Hello,

We supply school bands and need a new marching snare drum with its own shoulder carrier. Students wear it for hours in parades, so both hands must be free and the drum must stay steady. We expect to sell about 3,000 a year. It should be a middle-priced instrument.

The drum is the usual 14 x 12 inch size. It must take standard 14 inch heads, whose rings are 355.6 mm inside. Our repair people stock round 3/8 inch (9.5 mm) hanging rod, so please hang the drum on that. Ready to march, drum and carrier together should weigh no more than 8 kg. Allow for twice the weight when the player bounces along.

One carrier has to fit many students. We need at least 75 mm of drum height adjustment, 30 mm of frame length and 40 mm of shoulder width. Tuning and drum height should need only an ordinary drum key (5.5 mm square), and frame length no tool at all. Shoulder width is set once, when the drum is issued, so a workshop tool is fine there.

The player must be able to switch the snares off and on with one finger, with no more than 30 N, and a knock must not switch them. Between pieces the drum is put down on its bottom rim. The tightened snares must not take its weight, even when the heads have stretched with age. It will see rain and sweat.

Our maker is an ordinary musical hardware firm. It has, in house or nearby, painting, plating, sheet metal work, machining, welding, casting, plastics moulding, woodworking, wire and tube bending, extrusion and forging, and it buys standard fittings from catalogues.

Regards

**Design reasoning**

**What the drum has to carry**

Two loads matter. The first is the heads. I take 4.5 N per mm of edge as a tight marching head. Round a 350 mm edge that is about 5,000 N, or 500 N on each of ten tension rods. The second is marching. The brief allows 8 kg and asks for twice the weight. The design as drawn, still without its strainer guard, comes to 7.1 kg, 5.1 for the drum and 2.0 for the carrier, so the shoulders carry 7.1 x 9.81 x 2 = 140 N, or 70 N each. The drum alone pulls with 100 N.

**Shell and tuning**

A 2 mm aluminium shell of this size would weigh about 1.8 kg. Plywood of 6 mm weighs about 1.35 kg, and its edges can be routed to any profile, so I choose plywood. It is 352.4 mm outside. Plies are glued round in a hot mould. The edges get 45 degree bevels with a 1 mm land, and the lower edge dips 2 mm in two places for the snares. A 0.5 mm PVC wrap with a 15 mm lap covers the outside. It leaves 1.1 mm to the head ring, and about 0.5 mm at the lap.

Twenty single lugs, one for each rod, would be simple. But the rod stands 13.3 mm off the wrap, so each would put 500 x 13.3 = 6.7 Nm into its screws and the plywood. Ten double-ended lugs let the upper and lower rods pull against each other, and the shell is only squeezed. At 30,000 a year these are zinc die castings, hollow, with 2 mm walls and open toward the shell. The thread is in a separate steel nut that the lug's walls keep from turning. Its flange bears on about 61 mm² of a 3.5 mm end wall: 500 / 61 = 8 MPa. A rubber retainer holds the nut in and drags on the rod.

Heads, hoops and M5 tension rods are catalogue parts; tooling for them would not pay at this number.

**Getting the snares on and off**

Twelve coiled wires run between two brass plates. Polyester straps pass through slots in the bottom hoop to a fixed butt on one side and a strainer on the other. Both clamp their strap 12.6 mm off the wrap, in line with the hoop's skirt.

The set pulls 11 N per mm, and 3 mm of stretch gives 33 N. A lever and link form a toggle that moves a slide 9.1 mm, which takes up the stretch and leaves 6 mm of slack. The question is how far past centre it should lock. At 8 degrees, the wires hold the lever with a moment of only about 80 Nmm, and 1.4 N at the paddle, 56 mm out, would trip it. A knock could do that. At 25 degrees the moment is about 240 Nmm, or 4.3 N before friction. The price is that the wires are drawn 1.6 mm further on the way over, to 11 x 4.6 = 51 N, or 95 N with the tension screw turned 4 mm further, fully tight. I accept that. Curved spring washers under the rivet heads press with 25 N each, add friction and stop the plates from buzzing. A knurled screw gives fine tension, and a squeezed O-ring keeps its setting.

The sheet parts are 2 mm DC01 steel, cut, bent where they need it and chromed; the bars that clamp the straps are 2.5 mm. The rivets are cold-headed.

**Hanging it on a student**

Hooks on the top hoop would be the cheapest hanger, but they would load the part that tunes the head. I put two sockets on the shell and two on a belly plate, joined by J-shaped rods of the 9.5 mm bar. The drum's middle is 214 mm in front of the upper sockets, so each rod bends with 50 x 214 = 10.7 Nm, or 127 MPa. S355 steel stands that with a factor of 2.8.

The long legs slide in the upper sockets for height. Between the bend and the socket there are 96 mm of straight rod, and the flared mouth runs about 3 mm onto the bend. Cap nuts stop the rods from dropping out. Each socket has two M5 screws with a square for the drum key. If those in the upper sockets pointed at the drum, the hoop would stand 24 mm from their collars, in the sweep of the key's wings, and lower down a drum socket would be in the way. So they point straight out to the sides. There the drum comes no nearer than 35 mm to the key's axis at any height, and a key 45 mm across its wings needs 23 mm.

The sockets are aluminium extrusions, sawn to 42 mm, drilled and tapped. Shell and belly plate have different radii, so there are two profiles. That costs a second die, but each flange lies on its own face, and the upper profile can carry its screws on one side. One of the upper pair is turned over to point its screws outward, so the sockets are flared at both ends.

For the frame, a moulded vest would spread the load well, but it needs a large tool and fits few bodies. A T of flat aluminium bars adjusts by holes. The lower bar has five holes at 22 mm and the upper bar two threads 44 mm apart, so two wing screws give three lengths over 44 mm. The cross plate has two sets of holes for the shoulder hooks, 176 or 228 mm apart. The upright bars and the hooks are 40 x 6 mm and the cross plate 40 x 5 mm, all in 6061-T6. I estimate 14 Nm at the upper belly bolt, where the net section gives 68 MPa; this is still to be tested. The belly plate is 5052-H32, which rolls more easily. All the white aluminium is powder coated, and closed-cell foam pads are glued on.

**Order of assembly**

The wrap and vent go on the shell first, then the lugs with their nuts and retainers, screwed from inside. The strainer is riveted together by itself. It follows with the butt and drum sockets while the shell is still open. Then come the bottom head, the top head, the snare set and the straps. The J-rods are clamped into the drum's sockets. The carrier is bolted up separately and lowered onto them, and the cap nuts and clamp screws finish the job.

**Checked against the brief**

The model below does not yet have the strainer guard that this list calls for, and the guard must be in it before release.

- Mass, 8 kg: met, 7.1 kg, which leaves 0.9 kg for the guard.
- Hands free: met, the two shoulder hooks carry everything.
- Steady through hours of parades: not shown. How far the drum swings on its rods has to be worked out, then tried on the march.
- Standard heads and 9.5 mm rod: met; the socket bore is 9.8 mm.
- Twice the weight: met by calculation against yield in the J-rods (127 of 355 MPa) and hooks (47 of about 240 MPa); their fatigue from the bouncing has to be worked out, and the rest of the load path, from the shell's screws to the bars, is to be tested.
- Drum height, 75 mm: met, 99 mm.
- Frame length, 30 mm: met, 44 mm, by hand.
- Shoulder width, 40 mm: met, 52 mm in one step, with workshop tools.
- Drum key only: met for tuning and for height. The upper sockets' screws point sideways, past the drum, and a key has room to turn at every height.
- Snare lever, 30 N: to be tested. I estimate 7 to 11 N, and 20 N with the knob fully tight.
- Safe against knocks: missed with slacker wires, otherwise to be tested; 4.3 N holds the lever before friction with the knob in its middle setting, and less with slacker wires. With the knob 2 mm slacker, 1 mm of stretch is left and only 4.3 / 3 = 1.4 N holds the lever before friction, so there the target is missed. The strainer needs a guard that takes knocks for the shut paddle; its shape has to be worked out so that one finger still gets in.
- Standing on the rim: met with the heads as tuned, with 7.3 mm under the tightened snares; to be tested with aged heads. I expect ageing to take about 4 mm, which leaves 3.3 mm. The rods have thread for more, but the bottom hoop can use only about 7 mm before the snares reach the floor. Switched off, the loose wires may touch the floor, but the hoop carries the weight.
- Rain and sweat: to be tested. The plywood edges depend on a varnish, which the model doesn't specify yet.
- Middle price: not costed.

design.py (build123d, millimetres) builds the pieces and their assembly, and ends with product, the parts list, where each made piece names the folder of its shop programs. Part 1 of 2:

FILE: design.py
"""Marching snare drum, 14 x 12 inch, on a T-bar shoulder carrier."""
from math import atan2, cos, degrees, dist, radians, sin, sqrt, tan

from build123d import *


# Shell and wrap. Angles run round the drum from +x; the player stands at 180.
SHELL_R, DEPTH = 176.2, 304.8  # 352.4 across takes standard 14 inch drum heads
WALL, WRAP, WRAP_SHORT = 6, 0.5, 4
EDGE_OUT, EDGE_LAND = 1.5, 1  # double 45 degree bearing edge
BED_DEEP, BED_WIDE = 2, 127  # snare beds
OUT_R, IN_R, EDGE_R = SHELL_R + WRAP, SHELL_R - WALL, SHELL_R - EDGE_OUT
BED_ANGLE = degrees(BED_WIDE / 2 / SHELL_R)
LUGS, FIRST_LUG = 10, 18
LUG_ANGLES = [FIRST_LUG + 360 / LUGS * i for i in range(LUGS)]
BUTT_ANGLE, BRACKET_ANGLES = 252, (216, 144)
STRAINER_ANGLE = BUTT_ANGLE - 180
SEAM_ANGLE, LAP, LAP_GLUE, LAP_BEND = 108, 15, 0.05, 50  # the wrap's lapped seam takes up the scatter of the shell's girth
VENT_ANGLE, VENT_Z, VENT_BORE, VENT_HOLE, VENT_RIM = 36, 202, 10, 11, 18

# Heads, as tuned, and hoops
BATTER_FILM, SNARE_FILM, FILM_BEND, FILM_DRAFT = 0.35, 0.075, 3.5, 3
RING_IN, RING_OUT = 177.8, 185.2  # the ring of a standard 14 inch head, 355.6 inside
RING_HIGH, RING_ROUND, COLLAR = 8.5, 2, 7
HOOP_T, HOOP_BEND, HOOP_IN, HOOP_HIGH, RIM_OUT, RIM_EDGE = 2, 2, 179, 18, 184, 0.7  # a standard 14 inch hoop, 358 inside
SKIRT_IN, SKIRT_DEEP, NOTCH_WIDE, NOTCH_SLOPE, NOTCH_ROUND = 187.2, 8.5, 23, 40, 12
ROD_R, ROD_HOLE, EAR_ROOT, EAR_R = 190, 6, 184.6, 6.5  # its ten holes lie on 380
ROD_LONG = 65
ROD_PULL = 500  # newtons on each rod, at a head tension of 4.5 N/mm
GATE_WIDE, GATE_HIGH, GATE_UP = 34, 9, 7
SEAT = DEPTH / 2 - COLLAR  # from the middle of the drum to where a hoop bears on its ring
MID = SEAT + HOOP_HIGH

# Lugs: rows of (distance from the middle, width at the shell, width on top, height)
LUG_ROWS = [(42, 11, 9, 10), (52, 15, 11, 15.5), (66, 17.5, 13, 19), (81, 19, 14.5, 21.5), (98, 20, 15, 22)]
LUG_END, LUG_ROUND, LUG_NOSE, LUG_DRAFT = 97, 4, 2, 2
LUG_WALL, LUG_END_WALL, SEAT_DRAFT = 2, 3.5, 0.5  # so little draft that the nut seats flat within the play of its thread
BOSS_AT, BOSS_D, BOSS_IN, BOSS_WEB, BOSS_DRAFT = 48, 8.2, 5.2, 6, 1.5  # the bosses end short of the shell's inside
BOSS_HOLE, BOSS_TAP, BOSS_DRILL = 9, 10.5, 13
NUT_D, NUT_NECK, NUT_HOLE = 7.5, 5.5, 7.8
NUT_FLANGE, NUT_CORNER = (10.5, 10.5, 3.5), 1.2
RETAINER_T, RETAINER_TIGHT, RETAINER_HOLE = 3, 0.3, 4.5  # the hole grips the rod's thread
LUG_RIB, LUG_RIB_GAP = 1.5, 12.4
ROD_UP = ROD_R - OUT_R
NUT_SEAT = LUG_END - LUG_END_WALL - NUT_FLANGE[1] / 2 * tan(radians(SEAT_DRAFT))

# Snares, straps and butt
WIRES, WIRE_D, WIRE_PITCH, WIRE_LONG, WIRE_GAUGE = 12, 2.5, 3.2, 296, 0.5
WIRE_COILS, WIRE_STRETCH = 75, 3  # the set pulls 11 N for each mm of stretch
PLATE_AT, PLATE, PLATE_SLOT, PLATE_BAR = 150, (24, 44, 0.8), (3.5, 17), 4
STRAP_WIDE, STRAP_TOP = 14, 106
STRAP_T, STRAP_GAP, STRAP_SLOPE, DROP = 0.3, 0.05, 29, 1.1  # DROP: degrees that the loose snares hang down
SHEET, SHEET_BEND = 2, 2
CLAMP_FACE = 12.6  # the straps are clamped this far off the wrap, in line with the hoop's skirt
BUTT_Z, BUTT_HIGH, BUTT_BRIDGE, BUTT_SCREW, BUTT_TOE = 70, 16, 20, 10, 7
CLAMP_BAR, CLAMP_PITCH = (38, 12, 2.5), 26
CLINCH_HOLE, CLINCH_EDGE = 5.4, 7  # for standard M4 self-clinching nuts
SNARE_Z = MID - DEPTH / 2
PLATE_Z = SNARE_Z - SNARE_FILM - WIRE_D - PLATE[2]

# Strainer: x runs up the shell from the lever's pivot
STRAINER_Z, STRAINER_WIDE, BASE_WEB, BASE_SCREWS, BASE_TOE = 142, 18, (-32, 48), (-48, 64), 7
CRANK, LINK, PAST_CENTRE, THROW, EYE_R, HUB_R = 12, 26, 25, 96, 5.5, 6.5
HANDLE_OFF, HANDLE_KNEE, HANDLE_LONG, HANDLE_WIDE, PADDLE_OFF, PADDLE = 15, 22, 56, 12, 27, (18, 14)
GUIDES, SLIDE_FOOT, SLIDE_TAB, YOKE_TAB, YOKE_CLAMP, ADJUST = (-12, 20), -22, 60.2, 44, -45, 4
DRAG_CORD, DRAG_GAP = 1.5, 1.2  # the lock nut squeezes an O-ring, whose drag keeps the knob's setting
KNOB_OUT, TAB_OUT, STANDOFF_D, STANDOFF_LONG, SLOT_SPARE = 22.5, 31, 7.1, 6, 2.2
RIVET_HEAD, RIVET_SHOULDER, RIVET_TAIL, RIVET_SET, RIVET_PLAY = (10, 1.5), 5, 3, (4.8, 1.2), 0.3
BOW_GAP = 0.9  # a curved spring washer under each rivet's head presses with 25 N, so that nothing buzzes
YOKE_BACK, SLIDE_BACK, BASE_BACK = (CLAMP_FACE - n * SHEET for n in (1, 2, 3))
CRANK_PIN = CRANK * sin(radians(PAST_CENTRE)), CRANK * cos(radians(PAST_CENTRE))
PIVOT = STRAINER_WIDE / 2 + HUB_R + CRANK_PIN[0]  # shut, the lever's crank meets the slide
RIVET_HOLE, BASE_RIVETS = RIVET_TAIL + 0.2, [(0, PIVOT), *[(x, 0) for x in GUIDES]]
PIN_SHUT, PIN_OPEN = (CRANK * cos(radians(a)) + sqrt(LINK**2 - (CRANK * sin(radians(a))) ** 2) for a in (-PAST_CENTRE, THROW - PAST_CENTRE))
TRAVEL, OVER_CENTRE = PIN_SHUT - PIN_OPEN, CRANK + LINK - PIN_SHUT

# Sockets and J-rods
J_D, J_LOW, J_SHORT = 9.5, 198, 68
J_THREAD = 9
LEAD_IN = 1.5  # on the rods' tips and in the sockets' mouths: they find each other from 3 mm aside
J_BEND = 14  # a tighter bend would crack the bar
SOCKET_BORE = 9.8  # for standard 3/8 inch carrier rods
SOCKET_HIGH, SOCKET_WIDE, SOCKET_FLANGE, SOCKET_SCREW = 42, 62, 6, 23
SOCKET_OFF, BARREL_R, NECK_WIDE, RIB_WIDE, RIB_OUT, KEY_PITCH, KEY_LONG = 17, 10, 12, 11, 12, 20, 12
KEY_SQUARE, KEY_CORNER = 5.5, 0.8  # for a standard drum key
KEY_COLLAR, KEY_HIGH, KEY_NECK = (8, 3), 8.5, (4.5, 1)
BRACKET_Z, CLAMP_Z = J_LOW + J_BEND + SOCKET_HIGH / 2, 329

# Carrier
BAR_WIDE, BAR_T, BAR_ROUND, BAR_BACK = 40, 6, 8, -219  # belly plate and upper bar lie on the back of the upright lower bar
BELLY_LOW, BELLY_HIGH, BELLY_T, BELLY_R, BELLY_FLAT, BELLY_WING, CLAMP_WING = 264, 150, 3, 240, 22, 27, 17.5
BELLY_CORNER, BELLY_ROUND, BELLY_BOLTS, BELLY_PAD, PAD_OVER = (42, 42), 4, (282, 391), 8, 1.5
PAD_HOLE = 12  # round each bolt's head
KEY_TURN = CLAMP_WING - 90  # the upper sockets' screws point straight out to the sides, where the drum leaves a key room
LOWER_TOP, STEP_LOW, STEP, STEPS = 559, 460, 22, 5
UPPER_LOW, UPPER_STRAIGHT, UPPER_TILT, UPPER_BEND, UPPER_TOP = 424, 157, 10, 60, 78
CROSS_LONG, CROSS_T, CROSS_BOLTS = 266, 5, [(8, -11), (8, 11), (-8, 0)]
HOOK_AT, HOOK_SPARE, HOOK_SPLAY, HOOK_BOLTS = 114, 88, 8, (-9, 9)
HOOK_T, HOOK_FRONT, HOOK_R, HOOK_ARC, HOOK_TAIL, HOOK_PAD, HOOK_PAD_FRONT = 6, 86, 109, 155, 40, 8, 6

CLEAR = {4: 4.5, 5: 5.5, 6: 6.6}
WASHER_T, PENNY_T, WING_WASHER_T, WAVE_T, WING_LONG = 1, 1.2, 1.6, 0.5, 14  # the lock washers are pressed flat
LOWER_HOLES = {CLEAR[5]: BELLY_BOLTS, CLEAR[6]: [STEP_LOW + i * STEP for i in range(STEPS)]}
WING_HEIGHTS = (STEP_LOW, STEP_LOW + 2 * STEP)
UP, DOWN = (Align.CENTER, Align.CENTER, Align.MIN), (Align.CENTER, Align.CENTER, Align.MAX)
SIDES = (-1, 1)


# ---------------------------------------------------------------- places
def on_shell(angle, height, r=OUT_R):
    """x across, y up, z out of the shell."""
    return Rot(0, 0, angle) * Location(Plane((r, 0, height), x_dir=(0, 1, 0), z_dir=(1, 0, 0)))


def round_by(radius, arc):
    """So far round a convex face whose crown is the origin."""
    return Pos(0, 0, -radius) * Rot(0, degrees(arc / radius), 0) * Pos(0, 0, radius)


def on_wing(side, angle):
    return Pos(side * BELLY_FLAT, 0, 0) * round_by(BELLY_R, side * radians(angle) * BELLY_R)


def on_bar(height, x=BAR_BACK):
    """x up, z forward."""
    return on_shell(0, height, x) * Rot(0, 0, 90)


def key_seats(turn):
    """In the middle of a socket's bore, z out along its two clamp screws."""
    return [Pos(0, side * KEY_PITCH / 2, SOCKET_OFF) * Rot(0, turn, 0) for side in SIDES]


FLIP = Rot(180, 0, 0)
ENDS = [Pos(0, 0, MID) * Rot(0, 0, STRAINER_ANGLE) * turn for turn in (Rot(0, 0, 0), FLIP)]
EAR_ANGLES = [a - STRAINER_ANGLE for a in LUG_ANGLES]
BELLY = on_shell(0, BELLY_LOW + BELLY_HIGH / 2, BAR_BACK)
CLAMP_UP = CLAMP_Z - BELLY_LOW - BELLY_HIGH / 2
CLAMPS = [BELLY * on_wing(side, CLAMP_WING) * Pos(0, CLAMP_UP) * Rot(0, 0, 90 + 90 * side) for side in SIDES]  # one is turned over
BELLY_HOLES = [Pos(0, z - BELLY_LOW - BELLY_HIGH / 2) for z in BELLY_BOLTS]
BELLY_HOLES += [on_wing(side, CLAMP_WING) * round_by(BELLY_R, k * SOCKET_SCREW) * Pos(0, CLAMP_UP) for side in SIDES for k in SIDES]
BRACKETS = [on_shell(a, BRACKET_Z) for a in BRACKET_ANGLES]
LEGS = [[tuple((socket * Pos(0, 0, SOCKET_OFF)).position)[:2] for socket in pair] for pair in zip(BRACKETS, CLAMPS)]
J_REACH, J_LONG = dist(*LEGS[0]), CLAMP_Z + SOCKET_HIGH / 2 - J_LOW
HOOK_PLACES = [[Pos(0, side * y) * Rot(0, 0, side * HOOK_SPLAY) for side in SIDES] for y in (HOOK_AT, HOOK_SPARE)]
BOSSES = [(a, MID + side * BOSS_AT) for a in LUG_ANGLES for side in SIDES]
BUTT_HOLES = [(BUTT_ANGLE + side * BUTT_SCREW, BUTT_Z) for side in SIDES]
STRAINER_HOLES = [(STRAINER_ANGLE, STRAINER_Z + x) for x in BASE_SCREWS]
BRACKET_HOLES = [(a + side * degrees(SOCKET_SCREW / OUT_R), BRACKET_Z) for a in BRACKET_ANGLES for side in SIDES]
SHELL_HOLES = {BOSS_HOLE: BOSSES, CLEAR[4]: BUTT_HOLES + STRAINER_HOLES, CLEAR[5]: BRACKET_HOLES, VENT_HOLE: [(VENT_ANGLE, VENT_Z)]}


# ---------------------------------------------------------------- bent strip
def bent(*steps, start=(0, 0), heading=0):
    """A line of straights (a length) and bends (angle, radius)."""
    way = Vector(1, 0).rotate(Axis.Z, heading)
    with BuildLine() as path:
        for step in steps:
            edge = JernArc(start, way, step[1], step[0]) if isinstance(step, tuple) else PolarLine(start, step, direction=way)
            start, way = edge @ 1, edge % 1
    return path.wire()


def folded(*corners):
    """A line through points (x, y) and corners (x, y, radius)."""
    with BuildLine() as path:
        FilletPolyline([c[:2] for c in corners], radius=[c[2] for c in corners[1:-1]])
    return path.wire()


def sheet_section(path, thick):
    """The path is the underside of a sheet."""
    def above(line, u):
        return line @ u + (line % u).rotate(Axis.Z, 90) * thick

    with BuildLine() as rim:
        for edge in path.order_edges():
            points = [above(edge, u) for u in (0, 0.5, 1)]
            Line(points[::2]) if edge.geom_type == GeomType.LINE else ThreePointArc(points)
        for u in (0, 1):
            Line(path @ u, above(path, u))
        add(path)
    return Face(rim.wire())


def strip(path, thick, wide):
    with BuildPart() as part:
        with BuildSketch(Plane.XZ):
            add(sheet_section(path, thick))
        extrude(amount=wide / 2, both=True)
    return part.part


def outline(*corners):
    with BuildSketch() as shape:
        with BuildLine():
            FilletPolyline([c[:2] for c in corners], radius=[c[2] for c in corners], close=True)
        make_face()
    return shape.sketch


def both_sides(*corners):
    """An outline that is symmetric about x."""
    return outline(*[(x, -y, r) for x, y, r in corners], *reversed(corners))


# ---------------------------------------------------------------- shell and wrap
def drill_shell():
    for d, holes in SHELL_HOLES.items():
        with Locations([on_shell(a, z - MID) for a, z in holes]):
            Cylinder(d / 2, 3 * WALL, mode=Mode.SUBTRACT)


def bed_depth(share):
    """share: 0 in the middle of a snare bed, 1 at its end."""
    return BED_DEEP * (1 - share**2)


def make_shell():
    """Both bevels and the land of the bearing edge follow the snare beds."""
    top, inner = DEPTH / 2, WALL - EDGE_OUT - EDGE_LAND
    edge = [(SHELL_R, top - EDGE_OUT), (EDGE_R, top), (EDGE_R - EDGE_LAND, top), (IN_R, top - inner)]
    waste = [(SHELL_R + 1, top + WALL), (SHELL_R + 1, top - EDGE_OUT - 1), *edge[1:3], (IN_R - 1, top - inner - 1), (IN_R - 1, top + WALL)]
    with BuildPart() as shell:
        with BuildSketch(Plane.XZ):
            Polygon(*edge, *[(r, -z) for r, z in reversed(edge)], align=None)
        revolve(axis=Axis.Z)
        for middle in (STRAINER_ANGLE, BUTT_ANGLE):
            for share in (0.3 * i for i in range(-4, 5)):
                with BuildSketch(Plane.XZ.rotated((0, 0, middle + share * BED_ANGLE))):
                    Polygon(*[(r, bed_depth(share) - z) for r, z in waste], align=None)
            loft(mode=Mode.SUBTRACT)
        drill_shell()
    return shell.part


def wrap_path():
    """Once round the shell, then up onto its own first end."""
    lap_r = OUT_R + LAP_GLUE
    ramp = sqrt((lap_r - LAP_BEND) ** 2 - (SHELL_R - LAP_BEND) ** 2)
    turn = degrees(atan2(ramp, SHELL_R - LAP_BEND))
    return bent((turn - 360, SHELL_R), ramp, (-turn, LAP_BEND), (-degrees(LAP / lap_r), lap_r), start=Vector(SHELL_R, 0).rotate(Axis.Z, SEAM_ANGLE), heading=SEAM_ANGLE - 90)


def make_wrap():
    with BuildPart() as wrap:
        with BuildSketch():
            add(sheet_section(wrap_path(), WRAP))
        extrude(amount=DEPTH / 2 - WRAP_SHORT, both=True)
        drill_shell()
    return wrap.part


# ---------------------------------------------------------------- lugs
def lug_section(base, top, high, wall, foot=-1):
    r = LUG_ROUND - wall
    return outline((wall - base / 2, foot, 0), (base / 2 - wall, foot, 0), (top / 2 - wall, high - wall, r), (wall - top / 2, high - wall, r))


def lug_body(wall=0, end_wall=0, nose=LUG_NOSE, draft=LUG_DRAFT):
    """The outside of a lug, or with walls the room in it."""
    with BuildPart() as body:
        for rows in (LUG_ROWS[:2], LUG_ROWS[1:]):  # a ramp, then the crowned head
            for y, *row in rows:
                with BuildSketch(Plane.XZ.offset(y)):
                    add(lug_section(*row, wall))
            loft()
        extrude(body.faces().sort_by(Axis.Y)[-1], amount=LUG_ROWS[0][0])
        with BuildSketch(Plane.XY.offset(ROD_UP - LUG_END)):
            Rectangle(LUG_END, 2 * (LUG_END - end_wall + LUG_END * tan(radians(draft))))
        extrude(amount=2 * LUG_END, taper=draft, mode=Mode.INTERSECT)
        fillet(body.faces().sort_by(Axis.Y)[0].edges().filter_by(lambda e: e.center().Z > 0), nose)
        mirror(about=Plane.XZ)
    return body.part


def lug_room():
    """The hollow of a lug, less its two bosses with their webs, and the ribs behind the retainers."""
    with BuildPart() as room:
        add(lug_body(LUG_WALL, LUG_END_WALL, 0.4, SEAT_DRAFT))
        with BuildSketch(Plane.XY.offset(-BOSS_IN)):
            with GridLocations(0, 2 * BOSS_AT, 1, 2):
                Circle(BOSS_D / 2)
                Rectangle(2 * BOSS_D, BOSS_WEB)
            with GridLocations(LUG_RIB_GAP + 4, 2 * (NUT_SEAT - NUT_FLANGE[2] - RETAINER_T - 0.4) - LUG_RIB, 2, 2):
                RectangleRounded(4, LUG_RIB, 0.5)
        extrude(amount=2 * ROD_UP, taper=-BOSS_DRAFT, mode=Mode.SUBTRACT)
    return room.part


def lug_bosses():
    with BuildPart() as bosses:
        with BuildSketch(Plane.XY.offset(-BOSS_IN)), GridLocations(0, 2 * BOSS_AT, 1, 2):
            Circle(BOSS_D / 2 - 0.1)
        extrude(amount=BOSS_IN + 1, taper=-BOSS_DRAFT)
    return bosses.part


def make_lug():
    with BuildPart() as lug:
        add(lug_body())
        add(lug_room(), mode=Mode.SUBTRACT)
        with Locations((0, 0, -OUT_R)):
            Cylinder(OUT_R, 3 * LUG_END, rotation=(90, 0, 0), mode=Mode.SUBTRACT)
        add(lug_bosses())
        with Locations([Pos(0, side * LUG_END, ROD_UP) * Rot(90, 0, 0) for side in SIDES]):
            Cylinder(NUT_HOLE / 2, 3 * LUG_END_WALL, mode=Mode.SUBTRACT)
        with Locations([Pos(0, side * BOSS_AT, -BOSS_IN) for side in SIDES]):
            Cylinder(2, BOSS_TAP, align=UP, mode=Mode.SUBTRACT)  # M4
            Cylinder(1.65, BOSS_DRILL, align=UP, mode=Mode.SUBTRACT)
    return lug.part


def make_lug_nut():
    with BuildPart() as nut:
        with BuildSketch():
            RectangleRounded(*NUT_FLANGE[:2], NUT_CORNER)
        extrude(amount=-NUT_FLANGE[2])
        Cylinder(NUT_D / 2, NUT_NECK, align=UP)
        Hole(2.5)  # M5
    return nut.part


def make_retainer():
    with BuildPart() as retainer:
        with BuildSketch():
            add(lug_section(*LUG_ROWS[-1][1:], LUG_WALL - RETAINER_TIGHT, 0.3))
            with Locations((0, ROD_UP)):
                Circle(RETAINER_HOLE / 2, mode=Mode.SUBTRACT)
        extrude(amount=RETAINER_T)
    return retainer.part


# ---------------------------------------------------------------- snares, straps and butt
def make_snare_wire():
    """A slender coil, drawn as its envelope"""
    with BuildPart() as wire:
        Cylinder(WIRE_D / 2, WIRE_LONG, align=UP)
        Hole(WIRE_D / 2 - WIRE_GAUGE)
    return wire.part


def make_snare_plate():
    with BuildPart() as plate:
        with BuildSketch():
            RectangleRounded(*PLATE[:2], 3)
            with Locations((PLATE[0] / 2 - PLATE_BAR - PLATE_SLOT[0] / 2, 0)):
                RectangleRounded(*PLATE_SLOT, 1, mode=Mode.SUBTRACT)
        extrude(amount=PLATE[2])
    return plate.part


def strap_path():
    """Doubled: down from the clamp, round hoop and bearing edge, through the snare plate and back."""
    def over(r, z, radius, before, after):
        mean, reach = radians(before + after) / 2, radius / cos(radians(after - before) / 2)
        return r + reach * sin(mean), z - reach * cos(mean), radius

    def layer(out, rise):
        hoop = over(SKIRT_IN - HOOP_BEND, HOOP_HIGH + HOOP_BEND, OUT_R + CLAMP_FACE - SKIRT_IN + HOOP_BEND + out, STRAP_SLOPE, 90)
        return [(hoop[0], STRAP_TOP), hoop, over(EDGE_R, SNARE_Z + FILM_BEND, FILM_BEND + SNARE_FILM + 0.02 + out, rise, STRAP_SLOPE)]

    tip, top = PLATE_AT + PLATE[0] / 2 + 1, PLATE_Z + PLATE[2]
    fold = tip - 1 - PLATE_BAR
    outer = folded(*layer(STRAP_T + STRAP_GAP, 12), (tip, PLATE_Z, 4), (fold, PLATE_Z))
    inner = folded((fold, top), (tip, top, 4), *reversed(layer(STRAP_T, 9)))
    return Wire([*outer.edges(), *bent((-180, PLATE[2] / 2), start=(fold, PLATE_Z), heading=180).edges(), *inner.edges()])


def make_strap():
    return strip(strap_path(), STRAP_T, STRAP_WIDE)


def butt_path():
    foot, top = round_by(OUT_R, radians(BUTT_SCREW) * OUT_R), CLAMP_FACE - SHEET
    toe = (foot * Pos(BUTT_TOE, 0, 0)).position
    heel = toe.Z + (toe.X - BUTT_BRIDGE) * tan(radians(BUTT_SCREW))
    half = [(BUTT_BRIDGE, top, SHEET_BEND), (BUTT_BRIDGE, heel, SHEET_BEND + SHEET), (toe.X, toe.Z)]
    return folded(*[(-x, *rest) for x, *rest in reversed(half)], *half)


def make_butt():
    with BuildPart() as butt:
        add(strip(butt_path(), SHEET, BUTT_HIGH))
        fillet(butt.edges().filter_by(lambda e: abs(e.length - SHEET) < 0.01 and abs(e.center().X) > BUTT_BRIDGE + BUTT_TOE), 3)
        with Locations([round_by(OUT_R, side * radians(BUTT_SCREW) * OUT_R) for side in SIDES]):
            Hole(CLEAR[4] / 2)
        with GridLocations(CLAMP_PITCH, 0, 2, 1):
            Hole(CLINCH_HOLE / 2)
    return butt.part


def make_clamp_bar():
    with BuildPart() as bar:
        with BuildSketch():
            RectangleRounded(*CLAMP_BAR[:2], 3)
            with GridLocations(CLAMP_PITCH, 0, 2, 1):
                Circle(CLEAR[4] / 2, mode=Mode.SUBTRACT)
        extrude(amount=CLAMP_BAR[2])
    return bar.part

# ---------------------------------------------------------------- strainer
def base_path():
    (low, high), wide = BASE_WEB, SHEET_BEND + SHEET
    return folded((BASE_SCREWS[0] - BASE_TOE, 0), (low - BASE_BACK, 0, wide), (low, BASE_BACK, SHEET_BEND),
                  (high, BASE_BACK, SHEET_BEND), (high + BASE_BACK, 0, wide), (BASE_SCREWS[1] + BASE_TOE, 0))


def tab_path(foot, tab, back):
    return folded((foot, back), (tab, back, SHEET_BEND + SHEET), (tab, TAB_OUT))


def slide_path():
    return tab_path(SLIDE_FOOT, SLIDE_TAB, SLIDE_BACK)


def yoke_path():
    return tab_path(YOKE_CLAMP - BUTT_HIGH / 2, YOKE_TAB, YOKE_BACK)


def eared(low, high, ear, r):
    """A strip with an ear toward the lever."""
    half, tip = STRAINER_WIDE / 2, PIVOT + EYE_R + 0.5
    a, b = ear + EYE_R + 0.5, ear - EYE_R - 0.5
    return outline((low, -half, 3), (high, -half, r), (high, half, r), (a, half, 2), (a, tip, EYE_R), (b, tip, EYE_R), (b, half, 2), (low, half, 3))

def make_strainer_base():
    with BuildPart() as base:
        with BuildSketch():
            add(eared(BASE_SCREWS[0] - BASE_TOE, BASE_SCREWS[1] + BASE_TOE, 0, 3))
        extrude(amount=TAB_OUT)
        add(strip(base_path(), SHEET, 4 * PIVOT), mode=Mode.INTERSECT)
        with Locations(BASE_RIVETS):
            Hole(RIVET_HOLE / 2)
        with Locations([(x, 0) for x in BASE_SCREWS]):
            Hole(CLINCH_HOLE / 2)
    return base.part


def guided(path, plan, hole, below, above):
    """A strip that runs on the guide rivets, with a tab for the knurled screw."""
    with BuildPart() as part:
        with BuildSketch():
            add(plan)
            with Locations([(x + (above - below) / 2, 0) for x in GUIDES]):
                SlotCenterToCenter(above + below, RIVET_SHOULDER + RIVET_PLAY, mode=Mode.SUBTRACT)
        extrude(amount=TAB_OUT)
        add(strip(path, SHEET, 4 * PIVOT), mode=Mode.INTERSECT)
        fillet(part.edges().group_by(Axis.Z)[-1].filter_by(Axis.X), 4)
        with Locations(Pos(0, 0, KNOB_OUT) * Rot(0, 90, 0)):
            Hole(hole / 2)
    return part.part


def make_slide():
    plan = eared(SLIDE_FOOT, SLIDE_TAB + 1, PIN_SHUT, 0) - Pos(PIN_SHUT, PIVOT) * Circle(RIVET_HOLE / 2)
    return guided(slide_path(), plan, CLEAR[4], SLOT_SPARE, TRAVEL - RIVET_PLAY / 2)


def make_yoke():
    half, low, high = STRAINER_WIDE / 2, YOKE_CLAMP - BUTT_HIGH / 2, YOKE_CLAMP + BUTT_HIGH / 2
    wing = CLAMP_PITCH / 2 + CLINCH_EDGE
    with BuildSketch() as plan:
        add(both_sides((low, wing, 3), (high, wing, 3), (high, half, 2), (YOKE_TAB + 1, half, 0)))
        with Locations((YOKE_CLAMP, 0)), GridLocations(0, CLAMP_PITCH, 1, 2):
            Circle(CLINCH_HOLE / 2, mode=Mode.SUBTRACT)
    return guided(yoke_path(), plan.sketch, STANDOFF_D, ADJUST + SLOT_SPARE, TRAVEL + ADJUST - RIVET_PLAY / 2)


def lever_path():
    return folded((-PADDLE_OFF, PADDLE[1]), (-PADDLE_OFF, 0, SHEET_BEND + SHEET), (CRANK_PIN[0] + HUB_R + 1, 0))


def make_lever():
    """As it stands when shut, y up; the paddle is bent up for the finger."""
    with BuildPart() as lever:
        with BuildSketch():
            SlotCenterPoint(Vector(CRANK_PIN) / 2, CRANK_PIN, 2 * HUB_R)
            SlotArc(folded(CRANK_PIN, (-HANDLE_OFF, HANDLE_KNEE, HANDLE_WIDE), (-HANDLE_OFF, HANDLE_LONG)), HANDLE_WIDE)
            with Locations((HANDLE_WIDE / 2 - HANDLE_OFF, HANDLE_LONG)):
                RectangleRounded(PADDLE_OFF, PADDLE[0], 3, align=(Align.MAX, Align.CENTER))
            Circle((RIVET_SHOULDER + RIVET_PLAY) / 2, mode=Mode.SUBTRACT)
            with Locations(CRANK_PIN):
                Circle(RIVET_HOLE / 2, mode=Mode.SUBTRACT)
        extrude(amount=PADDLE[1])
        add(strip(lever_path(), SHEET, 3 * HANDLE_LONG), mode=Mode.INTERSECT)
        fillet(lever.edges().group_by(Axis.Z)[-1].filter_by(Axis.X), 4)
    return lever.part


def make_link():
    with BuildPart() as link:
        with BuildSketch():
            SlotCenterPoint((LINK / 2, 0), (LINK, 0), 2 * EYE_R)
            with Locations((0, 0), (LINK, 0)):
                Circle((RIVET_SHOULDER + RIVET_PLAY) / 2, mode=Mode.SUBTRACT)
        extrude(amount=SHEET)
    return link.part


def make_rivet(layers):
    """A shoulder rivet as set; so many sheets run under its head, a nylon washer and a spring washer."""
    grip = layers * SHEET + WASHER_T + BOW_GAP
    with BuildPart() as rivet:
        Cylinder(RIVET_SHOULDER / 2, grip, align=UP)
        Cylinder(RIVET_TAIL / 2, SHEET, align=DOWN)
        with Locations((0, 0, grip)):
            Cylinder(RIVET_HEAD[0] / 2, RIVET_HEAD[1], align=UP)
        fillet(rivet.edges().sort_by(Axis.Z)[-1], 0.5)
        with Locations((0, 0, -SHEET)):
            Cylinder(RIVET_SET[0] / 2, RIVET_SET[1], align=DOWN)
    return rivet.part


def make_pivot_rivet():
    return make_rivet(1)


def make_guide_rivet():
    return make_rivet(2)


# ---------------------------------------------------------------- sockets and J-rods
def socket_section(radius, turn):
    """An extrusion whose flange lies on a convex face of this radius. The rib for its screws is turned from upright."""
    with BuildSketch() as profile:
        with Locations((0, -radius)):
            Circle(radius + SOCKET_FLANGE)
        with Locations((0, -SOCKET_OFF)):
            Rectangle(SOCKET_WIDE, 4 * SOCKET_OFF, mode=Mode.INTERSECT)
        Rectangle(NECK_WIDE, SOCKET_OFF, align=UP[1:])
        with Locations((0, SOCKET_OFF)):
            Circle(BARREL_R)
        with Locations(Pos(0, SOCKET_OFF) * Rot(0, 0, -turn)):
            Rectangle(RIB_WIDE, RIB_OUT, align=UP[1:])
        with Locations((0, -radius)):
            Circle(radius, mode=Mode.SUBTRACT)
        fillet(profile.vertices().filter_by(lambda v: abs(v.X) > 1), 1.2)
        with Locations((0, SOCKET_OFF)):
            Circle(SOCKET_BORE / 2, mode=Mode.SUBTRACT)
    return profile.face()


def make_socket(radius, turn=0):
    with BuildPart() as socket:
        with BuildSketch(Plane.XZ):
            add(socket_section(radius, turn))
        extrude(amount=SOCKET_HIGH / 2, both=True)
        with Locations([round_by(radius, side * SOCKET_SCREW) for side in SIDES]):
            Hole(2.5)  # M5
        with Locations(key_seats(turn)):
            Cylinder(2.5, 2 * RIB_OUT, align=UP, mode=Mode.SUBTRACT)  # M5
        for side in SIDES:
            with Locations(Pos(0, side * SOCKET_HIGH / 2, SOCKET_OFF) * Rot(-90 * side, 0, 0)):
                CounterSinkHole(SOCKET_BORE / 2, SOCKET_BORE / 2 + LEAD_IN, counter_sink_angle=90)
    return socket.part


def make_drum_bracket():
    return make_socket(OUT_R)


def make_rod_clamp():
    return make_socket(BELLY_R, KEY_TURN)


def make_j_rod():
    with BuildPart() as rod:
        with BuildLine(Plane.XZ):
            FilletPolyline((0, J_SHORT), (0, 0), (J_REACH, 0), (J_REACH, J_LONG), radius=J_BEND)
        with BuildSketch(Plane.XY.offset(J_SHORT)):
            Circle(J_D / 2)
        sweep()
        chamfer(rod.faces().filter_by(Plane.XY).sort_by(Axis.Z)[0].edges(), LEAD_IN)
        with Locations((J_REACH, 0, J_LONG)):
            Cylinder(4, J_THREAD, align=UP)  # M8
        chamfer(rod.edges().sort_by(Axis.Z)[-1], LEAD_IN / 2)
    return rod.part


def make_key_screw():
    """The square takes a drum key, which stops on the collar."""
    with BuildPart() as screw:
        with BuildSketch():
            RectangleRounded(KEY_SQUARE, KEY_SQUARE, KEY_CORNER)
        extrude(amount=KEY_HIGH)
        Cylinder(KEY_COLLAR[0] / 2, KEY_COLLAR[1], align=UP)
        Cylinder(KEY_NECK[0] / 2, KEY_NECK[1], align=DOWN)
        with Locations((0, 0, -KEY_LONG)):
            Cylinder(2.5, KEY_LONG - KEY_NECK[1], align=UP)  # M5
    return screw.part


# ---------------------------------------------------------------- carrier
def belly_path(behind, over=0):
    """The back of a layer that ends so far behind the plate's face."""
    radius = BELLY_R - behind
    wing = BELLY_WING + degrees(over / radius)
    start = (-BELLY_FLAT - radius * sin(radians(wing)), radius * cos(radians(wing)) - BELLY_R)
    return bent((-wing, radius), 2 * BELLY_FLAT, (-wing, radius), start=start, heading=wing)


def belly_layer(behind, thick, over=0):
    wide, high = BELLY_CORNER
    with BuildPart() as layer:
        add(strip(belly_path(behind, over), thick, BELLY_HIGH + 2 * over))
        for side in SIDES:
            for share in (-0.2, 0.3, 0.7, 1.2):  # the cut corner stands square to the curved sheet
                place = on_wing(side, BELLY_WING - degrees(share * wide / BELLY_R)) * Pos(0, BELLY_HIGH / 2 + 1.4 * over - (1 - share) * high)
                with BuildSketch(Plane(place * Plane.YZ.location)):
                    Rectangle(2 * high, high, align=(Align.MIN, Align.CENTER))
            loft(mode=Mode.SUBTRACT)
        fillet(layer.edges().filter_by(lambda e: abs(e.length - thick) < 0.01 and abs(e.center().X) > 2 * BELLY_FLAT), BELLY_ROUND + over)
    return layer.part


def make_belly_plate():
    with BuildPart() as plate:
        add(belly_layer(BELLY_T, BELLY_T))
        with Locations(BELLY_HOLES):
            Hole(CLEAR[5] / 2)
    return plate.part


def make_belly_pad():
    with BuildPart() as pad:
        add(belly_layer(BELLY_T + BELLY_PAD, BELLY_PAD, PAD_OVER))
        with Locations(BELLY_HOLES):
            Hole(PAD_HOLE / 2)
    return pad.part


def make_lower_bar():
    with BuildPart() as bar:
        with BuildSketch():
            RectangleRounded(LOWER_TOP - BELLY_LOW, BAR_WIDE, BAR_ROUND, align=(Align.MIN, Align.CENTER))
        extrude(amount=BAR_T)
        for d, heights in LOWER_HOLES.items():
            with Locations([(z - BELLY_LOW, 0) for z in heights]):
                Hole(d / 2)
    return bar.part


def upper_path():
    return bent(UPPER_STRAIGHT, (-UPPER_TILT, UPPER_BEND), UPPER_TOP)


def cross_seat():
    """The middle of the cross plate's face, on the back of the upper bar."""
    end = upper_path() @ 1
    return Pos(end.X, 0, end.Y) * Rot(0, UPPER_TILT, 0) * Pos(-BAR_WIDE / 2, 0)


def make_upper_bar():
    with BuildPart() as bar:
        add(strip(upper_path(), BAR_T, BAR_WIDE))
        fillet(bar.edges().filter_by(lambda e: abs(e.length - BAR_T) < 0.01 and not 1 < e.center().X < UPPER_STRAIGHT + UPPER_TOP), BAR_ROUND)
        with Locations([(z - UPPER_LOW, 0) for z in WING_HEIGHTS]):
            Hole(3)  # M6 for the wing screws
        with Locations(cross_seat()), Locations(CROSS_BOLTS):
            Hole(CLEAR[5] / 2)
    return bar.part


def make_cross_plate():
    with BuildPart() as plate:
        with BuildSketch():
            RectangleRounded(BAR_WIDE, CROSS_LONG, 4)
            with Locations([Pos(*p) for p in CROSS_BOLTS] + [hook * Pos(x, 0) for pair in HOOK_PLACES for hook in pair for x in HOOK_BOLTS]):
                Circle(CLEAR[5] / 2, mode=Mode.SUBTRACT)
        extrude(amount=CROSS_T)
    return plate.part


def hook_path():
    return bent(HOOK_FRONT, (-HOOK_ARC, HOOK_R), HOOK_TAIL, start=(-BAR_WIDE / 2, 0))


def hook_pad_path():
    start = (HOOK_FRONT - BAR_WIDE / 2 - HOOK_PAD_FRONT, -HOOK_PAD)
    return bent(HOOK_PAD_FRONT, (-HOOK_ARC, HOOK_R - HOOK_PAD), HOOK_TAIL + PAD_OVER, start=start)


def hook_layer(path, thick, wide):
    with BuildPart() as layer:
        add(strip(path, thick, wide))
        corners = layer.edges().filter_by(lambda e: abs(e.length - thick) < 0.01).sort_by(Axis.Z)
        fillet(corners[:2], wide / 2 - 2)
        fillet(corners[-2:], 4)
    return layer.part


def make_shoulder_hook():
    with BuildPart() as hook:
        add(hook_layer(hook_path(), HOOK_T, BAR_WIDE))
        with Locations([(x, 0, HOOK_T) for x in HOOK_BOLTS]):
            Hole(CLEAR[5] / 2, 2 * HOOK_T)
    return hook.part


def make_shoulder_pad():
    return hook_layer(hook_pad_path(), HOOK_PAD, BAR_WIDE + 2 * PAD_OVER)


# ---------------------------------------------------------------- bought parts
def make_film(thick):
    """A head's film, down to its ring. It is flat, where tension draws it into the snare beds"""
    crown = EDGE_R + FILM_BEND * tan(radians(45 - FILM_DRAFT / 2))
    with BuildPart() as film:
        with BuildSketch(Plane.XZ):
            add(sheet_section(folded((0, 0), (crown, 0, FILM_BEND), (crown + COLLAR * tan(radians(FILM_DRAFT)), -COLLAR)), thick))
        revolve(axis=Axis.Z)
    return film.part


def make_head_ring():
    """A closed aluminium channel, full of the resin that locks the film's perforated edge; drawn solid"""
    with BuildPart() as ring:
        with BuildSketch(Plane.XZ):
            add(outline((RING_IN, 0, 0), (RING_IN, -RING_HIGH, RING_ROUND), (RING_OUT, -RING_HIGH, RING_ROUND), (RING_OUT, 0, 0)))
        revolve(axis=Axis.Z)
    return ring.part


def notch_corners():
    """Where the skirt gives way to an ear, seen from outside."""
    foot = NOTCH_WIDE / 2 + (SKIRT_DEEP - HOOP_BEND) * tan(radians(NOTCH_SLOPE))
    side = [(NOTCH_WIDE / 2, HOOP_T + 1, 0), (NOTCH_WIDE / 2, -HOOP_BEND, 0), (foot, -SKIRT_DEEP - 0.1, NOTCH_ROUND), (foot + NOTCH_ROUND, -SKIRT_DEEP - 0.1, 0), (foot + NOTCH_ROUND, -SKIRT_DEEP - 1, 0)]
    return side + [(-y, z, r) for y, z, r in reversed(side)]


def make_hoop(gates):
    """Triple-flanged: the rim rolls outward, and the sticks meet its radius. z = 0 bears on the head's ring."""
    ears, wide = [Rot(0, 0, a) for a in EAR_ANGLES], HOOP_BEND + HOOP_T
    path = folded((RIM_OUT, HOOP_HIGH), (HOOP_IN, HOOP_HIGH, wide), (HOOP_IN, 0, wide), (SKIRT_IN, 0, HOOP_BEND), (SKIRT_IN, -SKIRT_DEEP))
    with BuildPart() as hoop:
        with BuildSketch(Plane.XZ) as section:
            add(sheet_section(path, HOOP_T))
            fillet(section.vertices().filter_by(lambda v: abs(v.X - RIM_OUT) < 0.01), RIM_EDGE)
        revolve(axis=Axis.Z)
        with BuildSketch(*[Plane(ear * Plane.YZ.offset(EAR_ROOT).location) for ear in ears]):
            add(outline(*notch_corners()))
        extrude(amount=2 * EAR_R, mode=Mode.SUBTRACT)
        with BuildSketch(), Locations(ears):
            add(both_sides((EAR_ROOT, NOTCH_WIDE / 2, 0), (SKIRT_IN + HOOP_T, NOTCH_WIDE / 2, 2), (ROD_R + EAR_R, EAR_R, EAR_R)))
        extrude(amount=HOOP_T)
        with Locations(ears), Locations((ROD_R, 0)):
            Hole(ROD_HOLE / 2)
        if gates:
            with BuildSketch(Plane.YZ), Locations((0, GATE_UP)):
                SlotOverall(GATE_WIDE, GATE_HIGH)
            extrude(amount=ROD_R, both=True, mode=Mode.SUBTRACT)
    return hoop.part


def make_screw(d, long, head, high, cross=True):
    """Pan head with a cross recess, or button head with a hexagon socket."""
    with BuildPart() as screw:
        Cylinder(head / 2, high, align=UP)
        fillet(screw.edges().sort_by(Axis.Z)[-1], (0.55 if cross else 0.85) * high)
        Cylinder(d / 2, long, align=DOWN)
        with BuildSketch(Plane.XY.offset(high)):
            if cross:
                Rectangle(d, d / 4)
                Rectangle(d / 4, d)
            else:
                RegularPolygon(0.3 * d, 6, major_radius=False)
        extrude(amount=-0.6 * high, mode=Mode.SUBTRACT)
    return screw.part


def make_tension_rod():
    with BuildPart() as rod:
        with BuildSketch():
            RectangleRounded(KEY_SQUARE, KEY_SQUARE, KEY_CORNER)
        extrude(amount=8)
        Cylinder(4.5, 1.5, align=UP)
        Cylinder(2.2, ROD_LONG, align=DOWN)
        with Locations((0, 0, -ROD_LONG)):
            Cylinder(2.5, 40, align=UP)  # M5
    return rod.part


def make_washer(bore, outer, high=WASHER_T):
    with BuildPart() as washer:
        Cylinder(outer / 2, high, align=UP)
        Hole(bore / 2)
    return washer.part


def make_nut(d, flats, hexagon, high, deep=None):
    """Plain, or with a nylon collar, or with a dome over a thread so deep."""
    with BuildPart() as nut:
        if high > hexagon:
            Cylinder(0.475 * flats, high, align=UP)
            fillet(nut.edges().sort_by(Axis.Z)[-1], min(0.45 * flats, high - hexagon - 0.1) if deep else 0.1 * flats)
        with BuildSketch():
            RegularPolygon(flats / 2, 6, major_radius=False)
        extrude(amount=hexagon)
        Cylinder(d / 2, deep or high, align=UP, mode=Mode.SUBTRACT)
    return nut.part


def make_clinch_nut():
    with BuildPart() as nut:
        Cylinder(3.95, 2, align=UP)
        Cylinder(CLINCH_HOLE / 2, 0.9, align=DOWN)
        Hole(2)
    return nut.part


def make_wing_screw():
    with BuildPart() as screw:
        Cylinder(4.5, 21.5, align=UP)
        fillet(screw.edges().sort_by(Axis.Z)[-1], 1.5)
        with BuildSketch(Plane.XZ):
            add(outline((0, 9, 6), (18.5, 13, 1.5), (18.5, 19, 1.5), (0, 21, 6), (-18.5, 19, 1.5), (-18.5, 13, 1.5)))
        extrude(amount=2.5, both=True)
        Cylinder(5.5, 2, align=UP)
        Cylinder(3, WING_LONG, align=DOWN)
    return screw.part


def make_knurled_screw():
    with BuildPart() as screw:
        with Locations((0, 0, 6)):
            Cylinder(8, 3.5, align=UP)
            with PolarLocations(8, 46):
                Box(0.6, 0.6, 3.5, rotation=(0, 0, 45), align=UP, mode=Mode.SUBTRACT)
        Cylinder(4, 6, align=UP)
        Cylinder(2, 20, align=DOWN)
    return screw.part


def make_vent():
    """An eyelet as set."""
    bore, hole, rim, back = VENT_BORE / 2, VENT_HOLE / 2 - 0.05, VENT_RIM / 2, -WALL - WRAP - 0.15
    with BuildPart() as vent:
        with BuildSketch(Plane.XZ):
            add(outline((bore, 1.2, 1), (bore, back - 0.6, 0.5), (hole + 1.5, back - 0.6, 0), (hole + 1.5, back, 0), (hole, back, 0), (hole, 0, 0), (rim, 0, 0), (rim, 1.2, 1)))
        revolve(axis=Axis.Z)
    return vent.part


if __name__ == "__main__":
    lug, lug_nut, retainer, rod, ring = make_lug(), make_lug_nut(), make_retainer(), make_tension_rod(), make_head_ring()
    wire, snare_plate, strap, clamp_bar, pivot_rivet = make_snare_wire(), make_snare_plate(), make_strap(), make_clamp_bar(), make_pivot_rivet()
    guide_rivet, bracket, clamp, j_rod = make_guide_rivet(), make_drum_bracket(), make_rod_clamp(), make_j_rod()
    hook, hook_pad, key_screw, wing_screw = make_shoulder_hook(), make_shoulder_pad(), make_key_screw(), make_wing_screw()
    shell_screw, mount_screw, strap_screw = (make_screw(4, long, 8, 3.1) for long in (12, 16, 8))
    bracket_screw = make_screw(5, 14, 9.5, 3.7)
    frame_bolt, belly_bolt, clamp_bolt = (make_screw(5, long, 9.5, 2.75, cross=False) for long in (18, 16, 10))
    washer, shell_washer, bracket_washer, wing_washer = make_washer(5.3, 10), make_washer(4.3, 16, PENNY_T), make_washer(5.3, 15), make_washer(6.4, 12, WING_WASHER_T)
    wave_4, wave_5, wave_6 = (make_washer(bore, outer, WAVE_T) for bore, outer in ((4.3, 9), (5.3, 10), (6.4, 12)))
    lock_nut, dome_nut, cap_nut, clinch_nut = make_nut(4, 7, 3.2, 5), make_nut(5, 8, 4, 10, 6), make_nut(8, 13, 6.5, 12, 9.5), make_clinch_nut()
    spring_washer = make_washer(5.3, 10, BOW_GAP)  # bowed, and drawn as its envelope

    def inside(holes, washer_r, up=0):
        """A washer's rim lies on the hollow inside of the shell."""
        return [on_shell(a, z, sqrt(IN_R**2 - washer_r**2) - up) * FLIP for a, z in holes]

    top, bottom = ENDS
    lugs = [on_shell(a, MID) for a in LUG_ANGLES]

    nuts = [place * Rot(0, 0, turn) * Pos(0, NUT_SEAT, ROD_UP) * Rot(-90, 0, 0) for place in lugs for turn in (0, 180)]
    ears = [on_shell(a, MID, ROD_R) * Rot(-90 * side, 0, 0) * Pos(0, 0, SEAT + HOOP_T) for side in (1, -1) for a in LUG_ANGLES]
    snare_ends = [Rot(0, 0, a) for a in (BUTT_ANGLE, STRAINER_ANGLE)]
    butt = on_shell(BUTT_ANGLE, BUTT_Z)
    strainer = on_shell(STRAINER_ANGLE, STRAINER_Z) * Rot(0, 0, 90)
    lever = strainer * Pos(0, PIVOT, SLIDE_BACK) * Rot(0, 0, -90)
    crank_pin, slide_pin = lever * Pos(*CRANK_PIN, SHEET), strainer * Pos(PIN_SHUT, PIVOT, YOKE_BACK)
    link = Location(Plane(crank_pin.position, x_dir=slide_pin.position - crank_pin.position, z_dir=Plane(strainer).z_dir))

    rivet_seats = [place * Pos(0, 0, SHEET) for place in (lever, crank_pin, slide_pin)] + [strainer * Pos(x, 0, CLAMP_FACE) for x in GUIDES]
    knob = strainer * Pos(SLIDE_TAB, 0, KNOB_OUT) * Rot(0, 90, 0)
    bars = [on_shell(a, z, OUT_R + CLAMP_FACE + 2 * STRAP_T) for a, z in ((BUTT_ANGLE, BUTT_Z), (STRAINER_ANGLE, STRAINER_Z + YOKE_CLAMP))]
    strap_holes = [place * Pos(side * CLAMP_PITCH / 2, 0) for place in bars for side in SIDES]
    keys = [socket * seat * Pos(0, 0, J_D / 2 + KEY_LONG) for sockets, turn in ((CLAMPS, KEY_TURN), (BRACKETS, 0)) for socket in sockets for seat in key_seats(turn)]
    j_rods = [Pos(*short, J_LOW) * Rot(0, 0, degrees(atan2(long[1] - short[1], long[0] - short[0]))) for short, long in LEGS]
    upper = on_bar(UPPER_LOW, BAR_BACK - BAR_T)
    cross = upper * cross_seat()
    hooks = [cross * place for place in HOOK_PLACES[0]]
    frame_holes = [cross * Pos(*p) for p in CROSS_BOLTS] + [place * Pos(x, 0) for place in hooks for x in HOOK_BOLTS]
    nut_faces = [p * Pos(0, 0, BAR_T) for p in frame_holes[:3]] + [p * Pos(0, 0, HOOK_T) for p in frame_holes[3:]] + [on_bar(z, BAR_BACK + BAR_T) for z in BELLY_BOLTS]
    clamp_holes = [place * round_by(BELLY_R, side * SOCKET_SCREW) * FLIP * Pos(0, 0, BELLY_T + 0.05) for place in CLAMPS for side in SIDES]
    wings = [on_bar(z, BAR_BACK + BAR_T) * Rot(0, 0, turn) for z, turn in zip(WING_HEIGHTS, (45, 0))]

    assembly = Compound(children=[
        Pos(0, 0, MID) * make_shell(),  # Shell-1
        Pos(0, 0, MID) * make_wrap(),  # Wrap-1
        on_shell(VENT_ANGLE, VENT_Z) * make_vent(),  # Vent eyelet-1
        top * Pos(0, 0, DEPTH / 2) * make_film(BATTER_FILM),  # Batter film-1
        bottom * Pos(0, 0, DEPTH / 2) * make_film(SNARE_FILM),  # Snare film-1
        top * Pos(0, 0, SEAT) * ring,  # Batter ring-1
        bottom * Pos(0, 0, SEAT) * ring,  # Snare ring-1
        top * Pos(0, 0, SEAT) * make_hoop(gates=False),  # Top hoop-1
        bottom * Pos(0, 0, SEAT) * make_hoop(gates=True),  # Bottom hoop-1
        *[place * lug for place in lugs],  # Lug
        *[place * lug_nut for place in nuts],  # Lug nut
        *[place * Pos(0, ROD_UP, -NUT_FLANGE[2] - RETAINER_T) * Rot(0, 0, 180) * retainer for place in nuts],  # Retainer
        *[place * washer for place in ears],  # Rod washer
        *[place * Pos(0, 0, WASHER_T) * rod for place in ears],  # Tension rod
        *[place * shell_washer for place in inside(BOSSES + STRAINER_HOLES + BUTT_HOLES, 8)],  # Shell washer
        *[place * wave_4 for place in inside(BOSSES + STRAINER_HOLES, 8, PENNY_T)],  # Shell lock washer
        *[place * shell_screw for place in inside(BOSSES, 8, PENNY_T + WAVE_T)],  # Shell screw
        *[snare_ends[0] * Pos(-WIRE_LONG / 2, (i - (WIRES - 1) / 2) * WIRE_PITCH, PLATE_Z + PLATE[2] + WIRE_D / 2) * Rot(0, 90, 0) * wire for i in range(WIRES)],  # Snare wire
        *[end * Pos(PLATE_AT, 0, PLATE_Z) * snare_plate for end in snare_ends],  # Snare plate
        *[end * strap for end in snare_ends],  # Strap
        butt * make_butt(),  # Butt-1
        *[on_shell(a, z, OUT_R + SHEET) * mount_screw for a, z in BUTT_HOLES],  # Butt screw
        *[place * lock_nut for place in inside(BUTT_HOLES, 8, PENNY_T)],  # Butt nut
        *[place * clamp_bar for place in bars],  # Clamp bar
        *[place * Pos(0, 0, CLAMP_BAR[2]) * strap_screw for place in strap_holes],  # Strap screw
        *[place * FLIP * Pos(0, 0, 2 * STRAP_T + SHEET) * clinch_nut for place in strap_holes],  # Strap nut
        strainer * make_strainer_base(),  # Strainer base-1
        *[place * mount_screw for place in inside(STRAINER_HOLES, 8, PENNY_T + WAVE_T)],  # Strainer screw
        *[strainer * Pos(x, 0, SHEET) * clinch_nut for x in BASE_SCREWS],  # Strainer nut
        strainer * make_slide(),  # Slide-1
        strainer * make_yoke(),  # Yoke-1
        lever * make_lever(),  # Lever-1
        link * make_link(),  # Link-1
        *[place * pivot_rivet for place in (lever, crank_pin, slide_pin)],  # Pivot rivet
        *[strainer * Pos(x, 0, SLIDE_BACK) * guide_rivet for x in GUIDES],  # Guide rivet
        *[place * washer for place in rivet_seats],  # Nylon washer
        *[place * Pos(0, 0, WASHER_T) * spring_washer for place in rivet_seats],  # Spring washer
        strainer * Pos(YOKE_TAB - SHEET, 0, KNOB_OUT) * Rot(0, 90, 0) * make_washer(4, STANDOFF_D, STANDOFF_LONG),  # Yoke nut-1
        knob * make_knurled_screw(),  # Knurled screw-1
        knob * FLIP * Pos(0, 0, SHEET + DRAG_GAP / 2) * Torus(2 + DRAG_CORD / 2, DRAG_CORD / 2),  # Friction ring-1
        knob * FLIP * Pos(0, 0, SHEET + DRAG_GAP) * lock_nut,  # Lock nut-1
        *[place * bracket for place in BRACKETS],  # Drum bracket
        *[place * bracket_washer for place in inside(BRACKET_HOLES, 7.5)],  # Bracket washer
        *[place * wave_5 for place in inside(BRACKET_HOLES, 7.5, WASHER_T)],  # Bracket lock washer
        *[place * bracket_screw for place in inside(BRACKET_HOLES, 7.5, WASHER_T + WAVE_T)],  # Bracket screw
        *[place * j_rod for place in j_rods],  # J-rod
        *[place * Pos(J_REACH, 0, J_LONG) * cap_nut for place in j_rods],  # Cap nut
        *[place * key_screw for place in keys],  # Key screw
        *[place * clamp for place in CLAMPS],  # Rod clamp
        *[place * clamp_bolt for place in clamp_holes],  # Clamp bolt
        BELLY * make_belly_plate(),  # Belly plate-1
        BELLY * make_belly_pad(),  # Belly pad-1
        on_bar(BELLY_LOW) * make_lower_bar(),  # Lower bar-1
        upper * make_upper_bar(),  # Upper bar-1
        *[place * wing_washer for place in wings],  # Wing washer
        *[place * Pos(0, 0, WING_WASHER_T) * wave_6 for place in wings],  # Wing lock washer
        *[place * Pos(0, 0, WING_WASHER_T + WAVE_T) * wing_screw for place in wings],  # Wing screw
        cross * Pos(0, 0, -CROSS_T) * make_cross_plate(),  # Cross plate-1
        *[place * hook for place in hooks],  # Shoulder hook
        *[place * hook_pad for place in hooks],  # Shoulder pad
        *[place * FLIP * Pos(0, 0, CROSS_T) * frame_bolt for place in frame_holes],  # Frame bolt
        *[on_bar(z, BAR_BACK - BELLY_T) * FLIP * belly_bolt for z in BELLY_BOLTS],  # Belly bolt
        *[place * washer for place in nut_faces],  # Frame washer
        *[place * Pos(0, 0, WASHER_T) * wave_5 for place in nut_faces],  # Frame lock washer
        *[place * Pos(0, 0, WASHER_T + WAVE_T) * dome_nut for place in nut_faces],  # Dome nut
    ])

    def copies(name, *numbers):
        return [f"{name}-{n}" for n in numbers]

    def first(name, count):
        return copies(name, *range(1, count + 1))

    def out(place, sign=1):
        return list(Plane(place).z_dir * sign)

    def put(names, way, travel=30):
        return {"put": names, "from": way, "travel": travel}

    def made(name, material, finish, **more):
        return {name: {"folder": name.lower().replace(" ", "_").replace("-", "_"), "material": material, "finish": finish, **more}}

    def thread(d, pitch, start, end, male=True):
        return [{"male": male, "d": d, "pitch": pitch, "from": [0, 0, start], "to": [0, 0, end]}]

    def key_threads(turn):
        return [{"male": False, "d": 5, "pitch": 0.8, "from": list((seat * Pos(0, 0, RIB_OUT)).position), "to": list((seat * Pos(0, 0, SOCKET_BORE / 2)).position)} for seat in key_seats(turn)]

    def riveted(names, *numbers):
        return [put(step, OUTWARD) for step in (copies("Nylon washer", *numbers), copies("Spring washer", *numbers), names)]

    def turns(name, on, place, pitch, angle, **more):
        return {"name": name, "type": "screw", "on": on, "moves": name, "at": list(place.position), "axis": out(place), "pitch": pitch, "range": [0, angle], **more}

    Z, DOWNWARD, FRONT, BACK = [0, 0, 1], [0, 0, -1], [1, 0, 0], [-1, 0, 0]
    OUTWARD, INWARD = out(strainer), out(strainer, -1)
    WHITE, STEEL, ALLOY = "white paint", "steel DC01", "aluminium 5052-H32"
    SLACK = {f"key {n}": 180 for n in (1, 2, 3, 4)}
    NUT_STACK = ("Frame washer", "Frame lock washer", "Dome nut")
    LOWEST = CLAMP_Z - SOCKET_HIGH / 2 - J_LOW - J_BEND + LEAD_IN + 1.8
    BATTER_HEAD, SNARE_HEAD = "drum head 14 inch, batter, white polyester 0.35", "drum head 14 inch, snare side, clear polyester 0.075"

    lug_steps = []
    for n, place in enumerate(lugs, 1):
        inward, pair = out(place, -1), (2 * n - 1, 2 * n)
        nut_steps = [{"put": [f"Lug nut-{k}"], "path": [[0, 0, way * (NUT_NECK + 0.5)], [30 * v for v in inward]]} for k, way in zip(pair, (-1, 1))]
        lug_steps += [{"group": f"lug {n}", "steps": [{"put": [f"Lug-{n}"]}, *nut_steps, put(copies("Retainer", *pair), inward)]},
                      put([f"@lug {n}"], out(place)), *[put(copies(f"Shell {name}", *pair), inward) for name in ("washer", "lock washer", "screw")]]

    product = {
        "name": "Marching snare drum 14 x 12 with shoulder carrier",
        "yearly": 3000,
        "pieces": {
            **made("Shell", "plywood", "maple"),
            **made("Wrap", "PVC", "white plastic", flexible=True),
            **made("Lug", "zinc", "chrome"),
            **made("Lug nut", "cold-heading steel C10C", "nickel"),
            **made("Retainer", "rubber", "black rubber"),
            **made("Snare wire", "stainless steel 304", "stainless steel"),
            **made("Snare plate", "brass C260", "brass"),
            **made("Strap", "PET", "clear", flexible=True),
            **{k: v for name in ("Butt", "Clamp bar", "Strainer base", "Slide", "Yoke", "Lever", "Link") for k, v in made(name, STEEL, "chrome").items()},
            **made("Pivot rivet", "cold-heading steel C10C", "nickel", set=True),
            **made("Guide rivet", "cold-heading steel C10C", "nickel", set=True),
            **made("Drum bracket", "aluminium 6061-T6", WHITE, threads=key_threads(0)),
            **made("Rod clamp", "aluminium 6061-T6", WHITE, threads=key_threads(KEY_TURN)),
            **made("Key screw", "cold-heading steel C10C", "nickel", threads=thread(5, 0.8, -KEY_NECK[1], -KEY_LONG)),
            **made("J-rod", "structural steel S355", "chrome"),
            **made("Belly plate", ALLOY, WHITE),
            **made("Lower bar", "aluminium 6061-T6", WHITE),
            **made("Upper bar", "aluminium 6061-T6", WHITE),
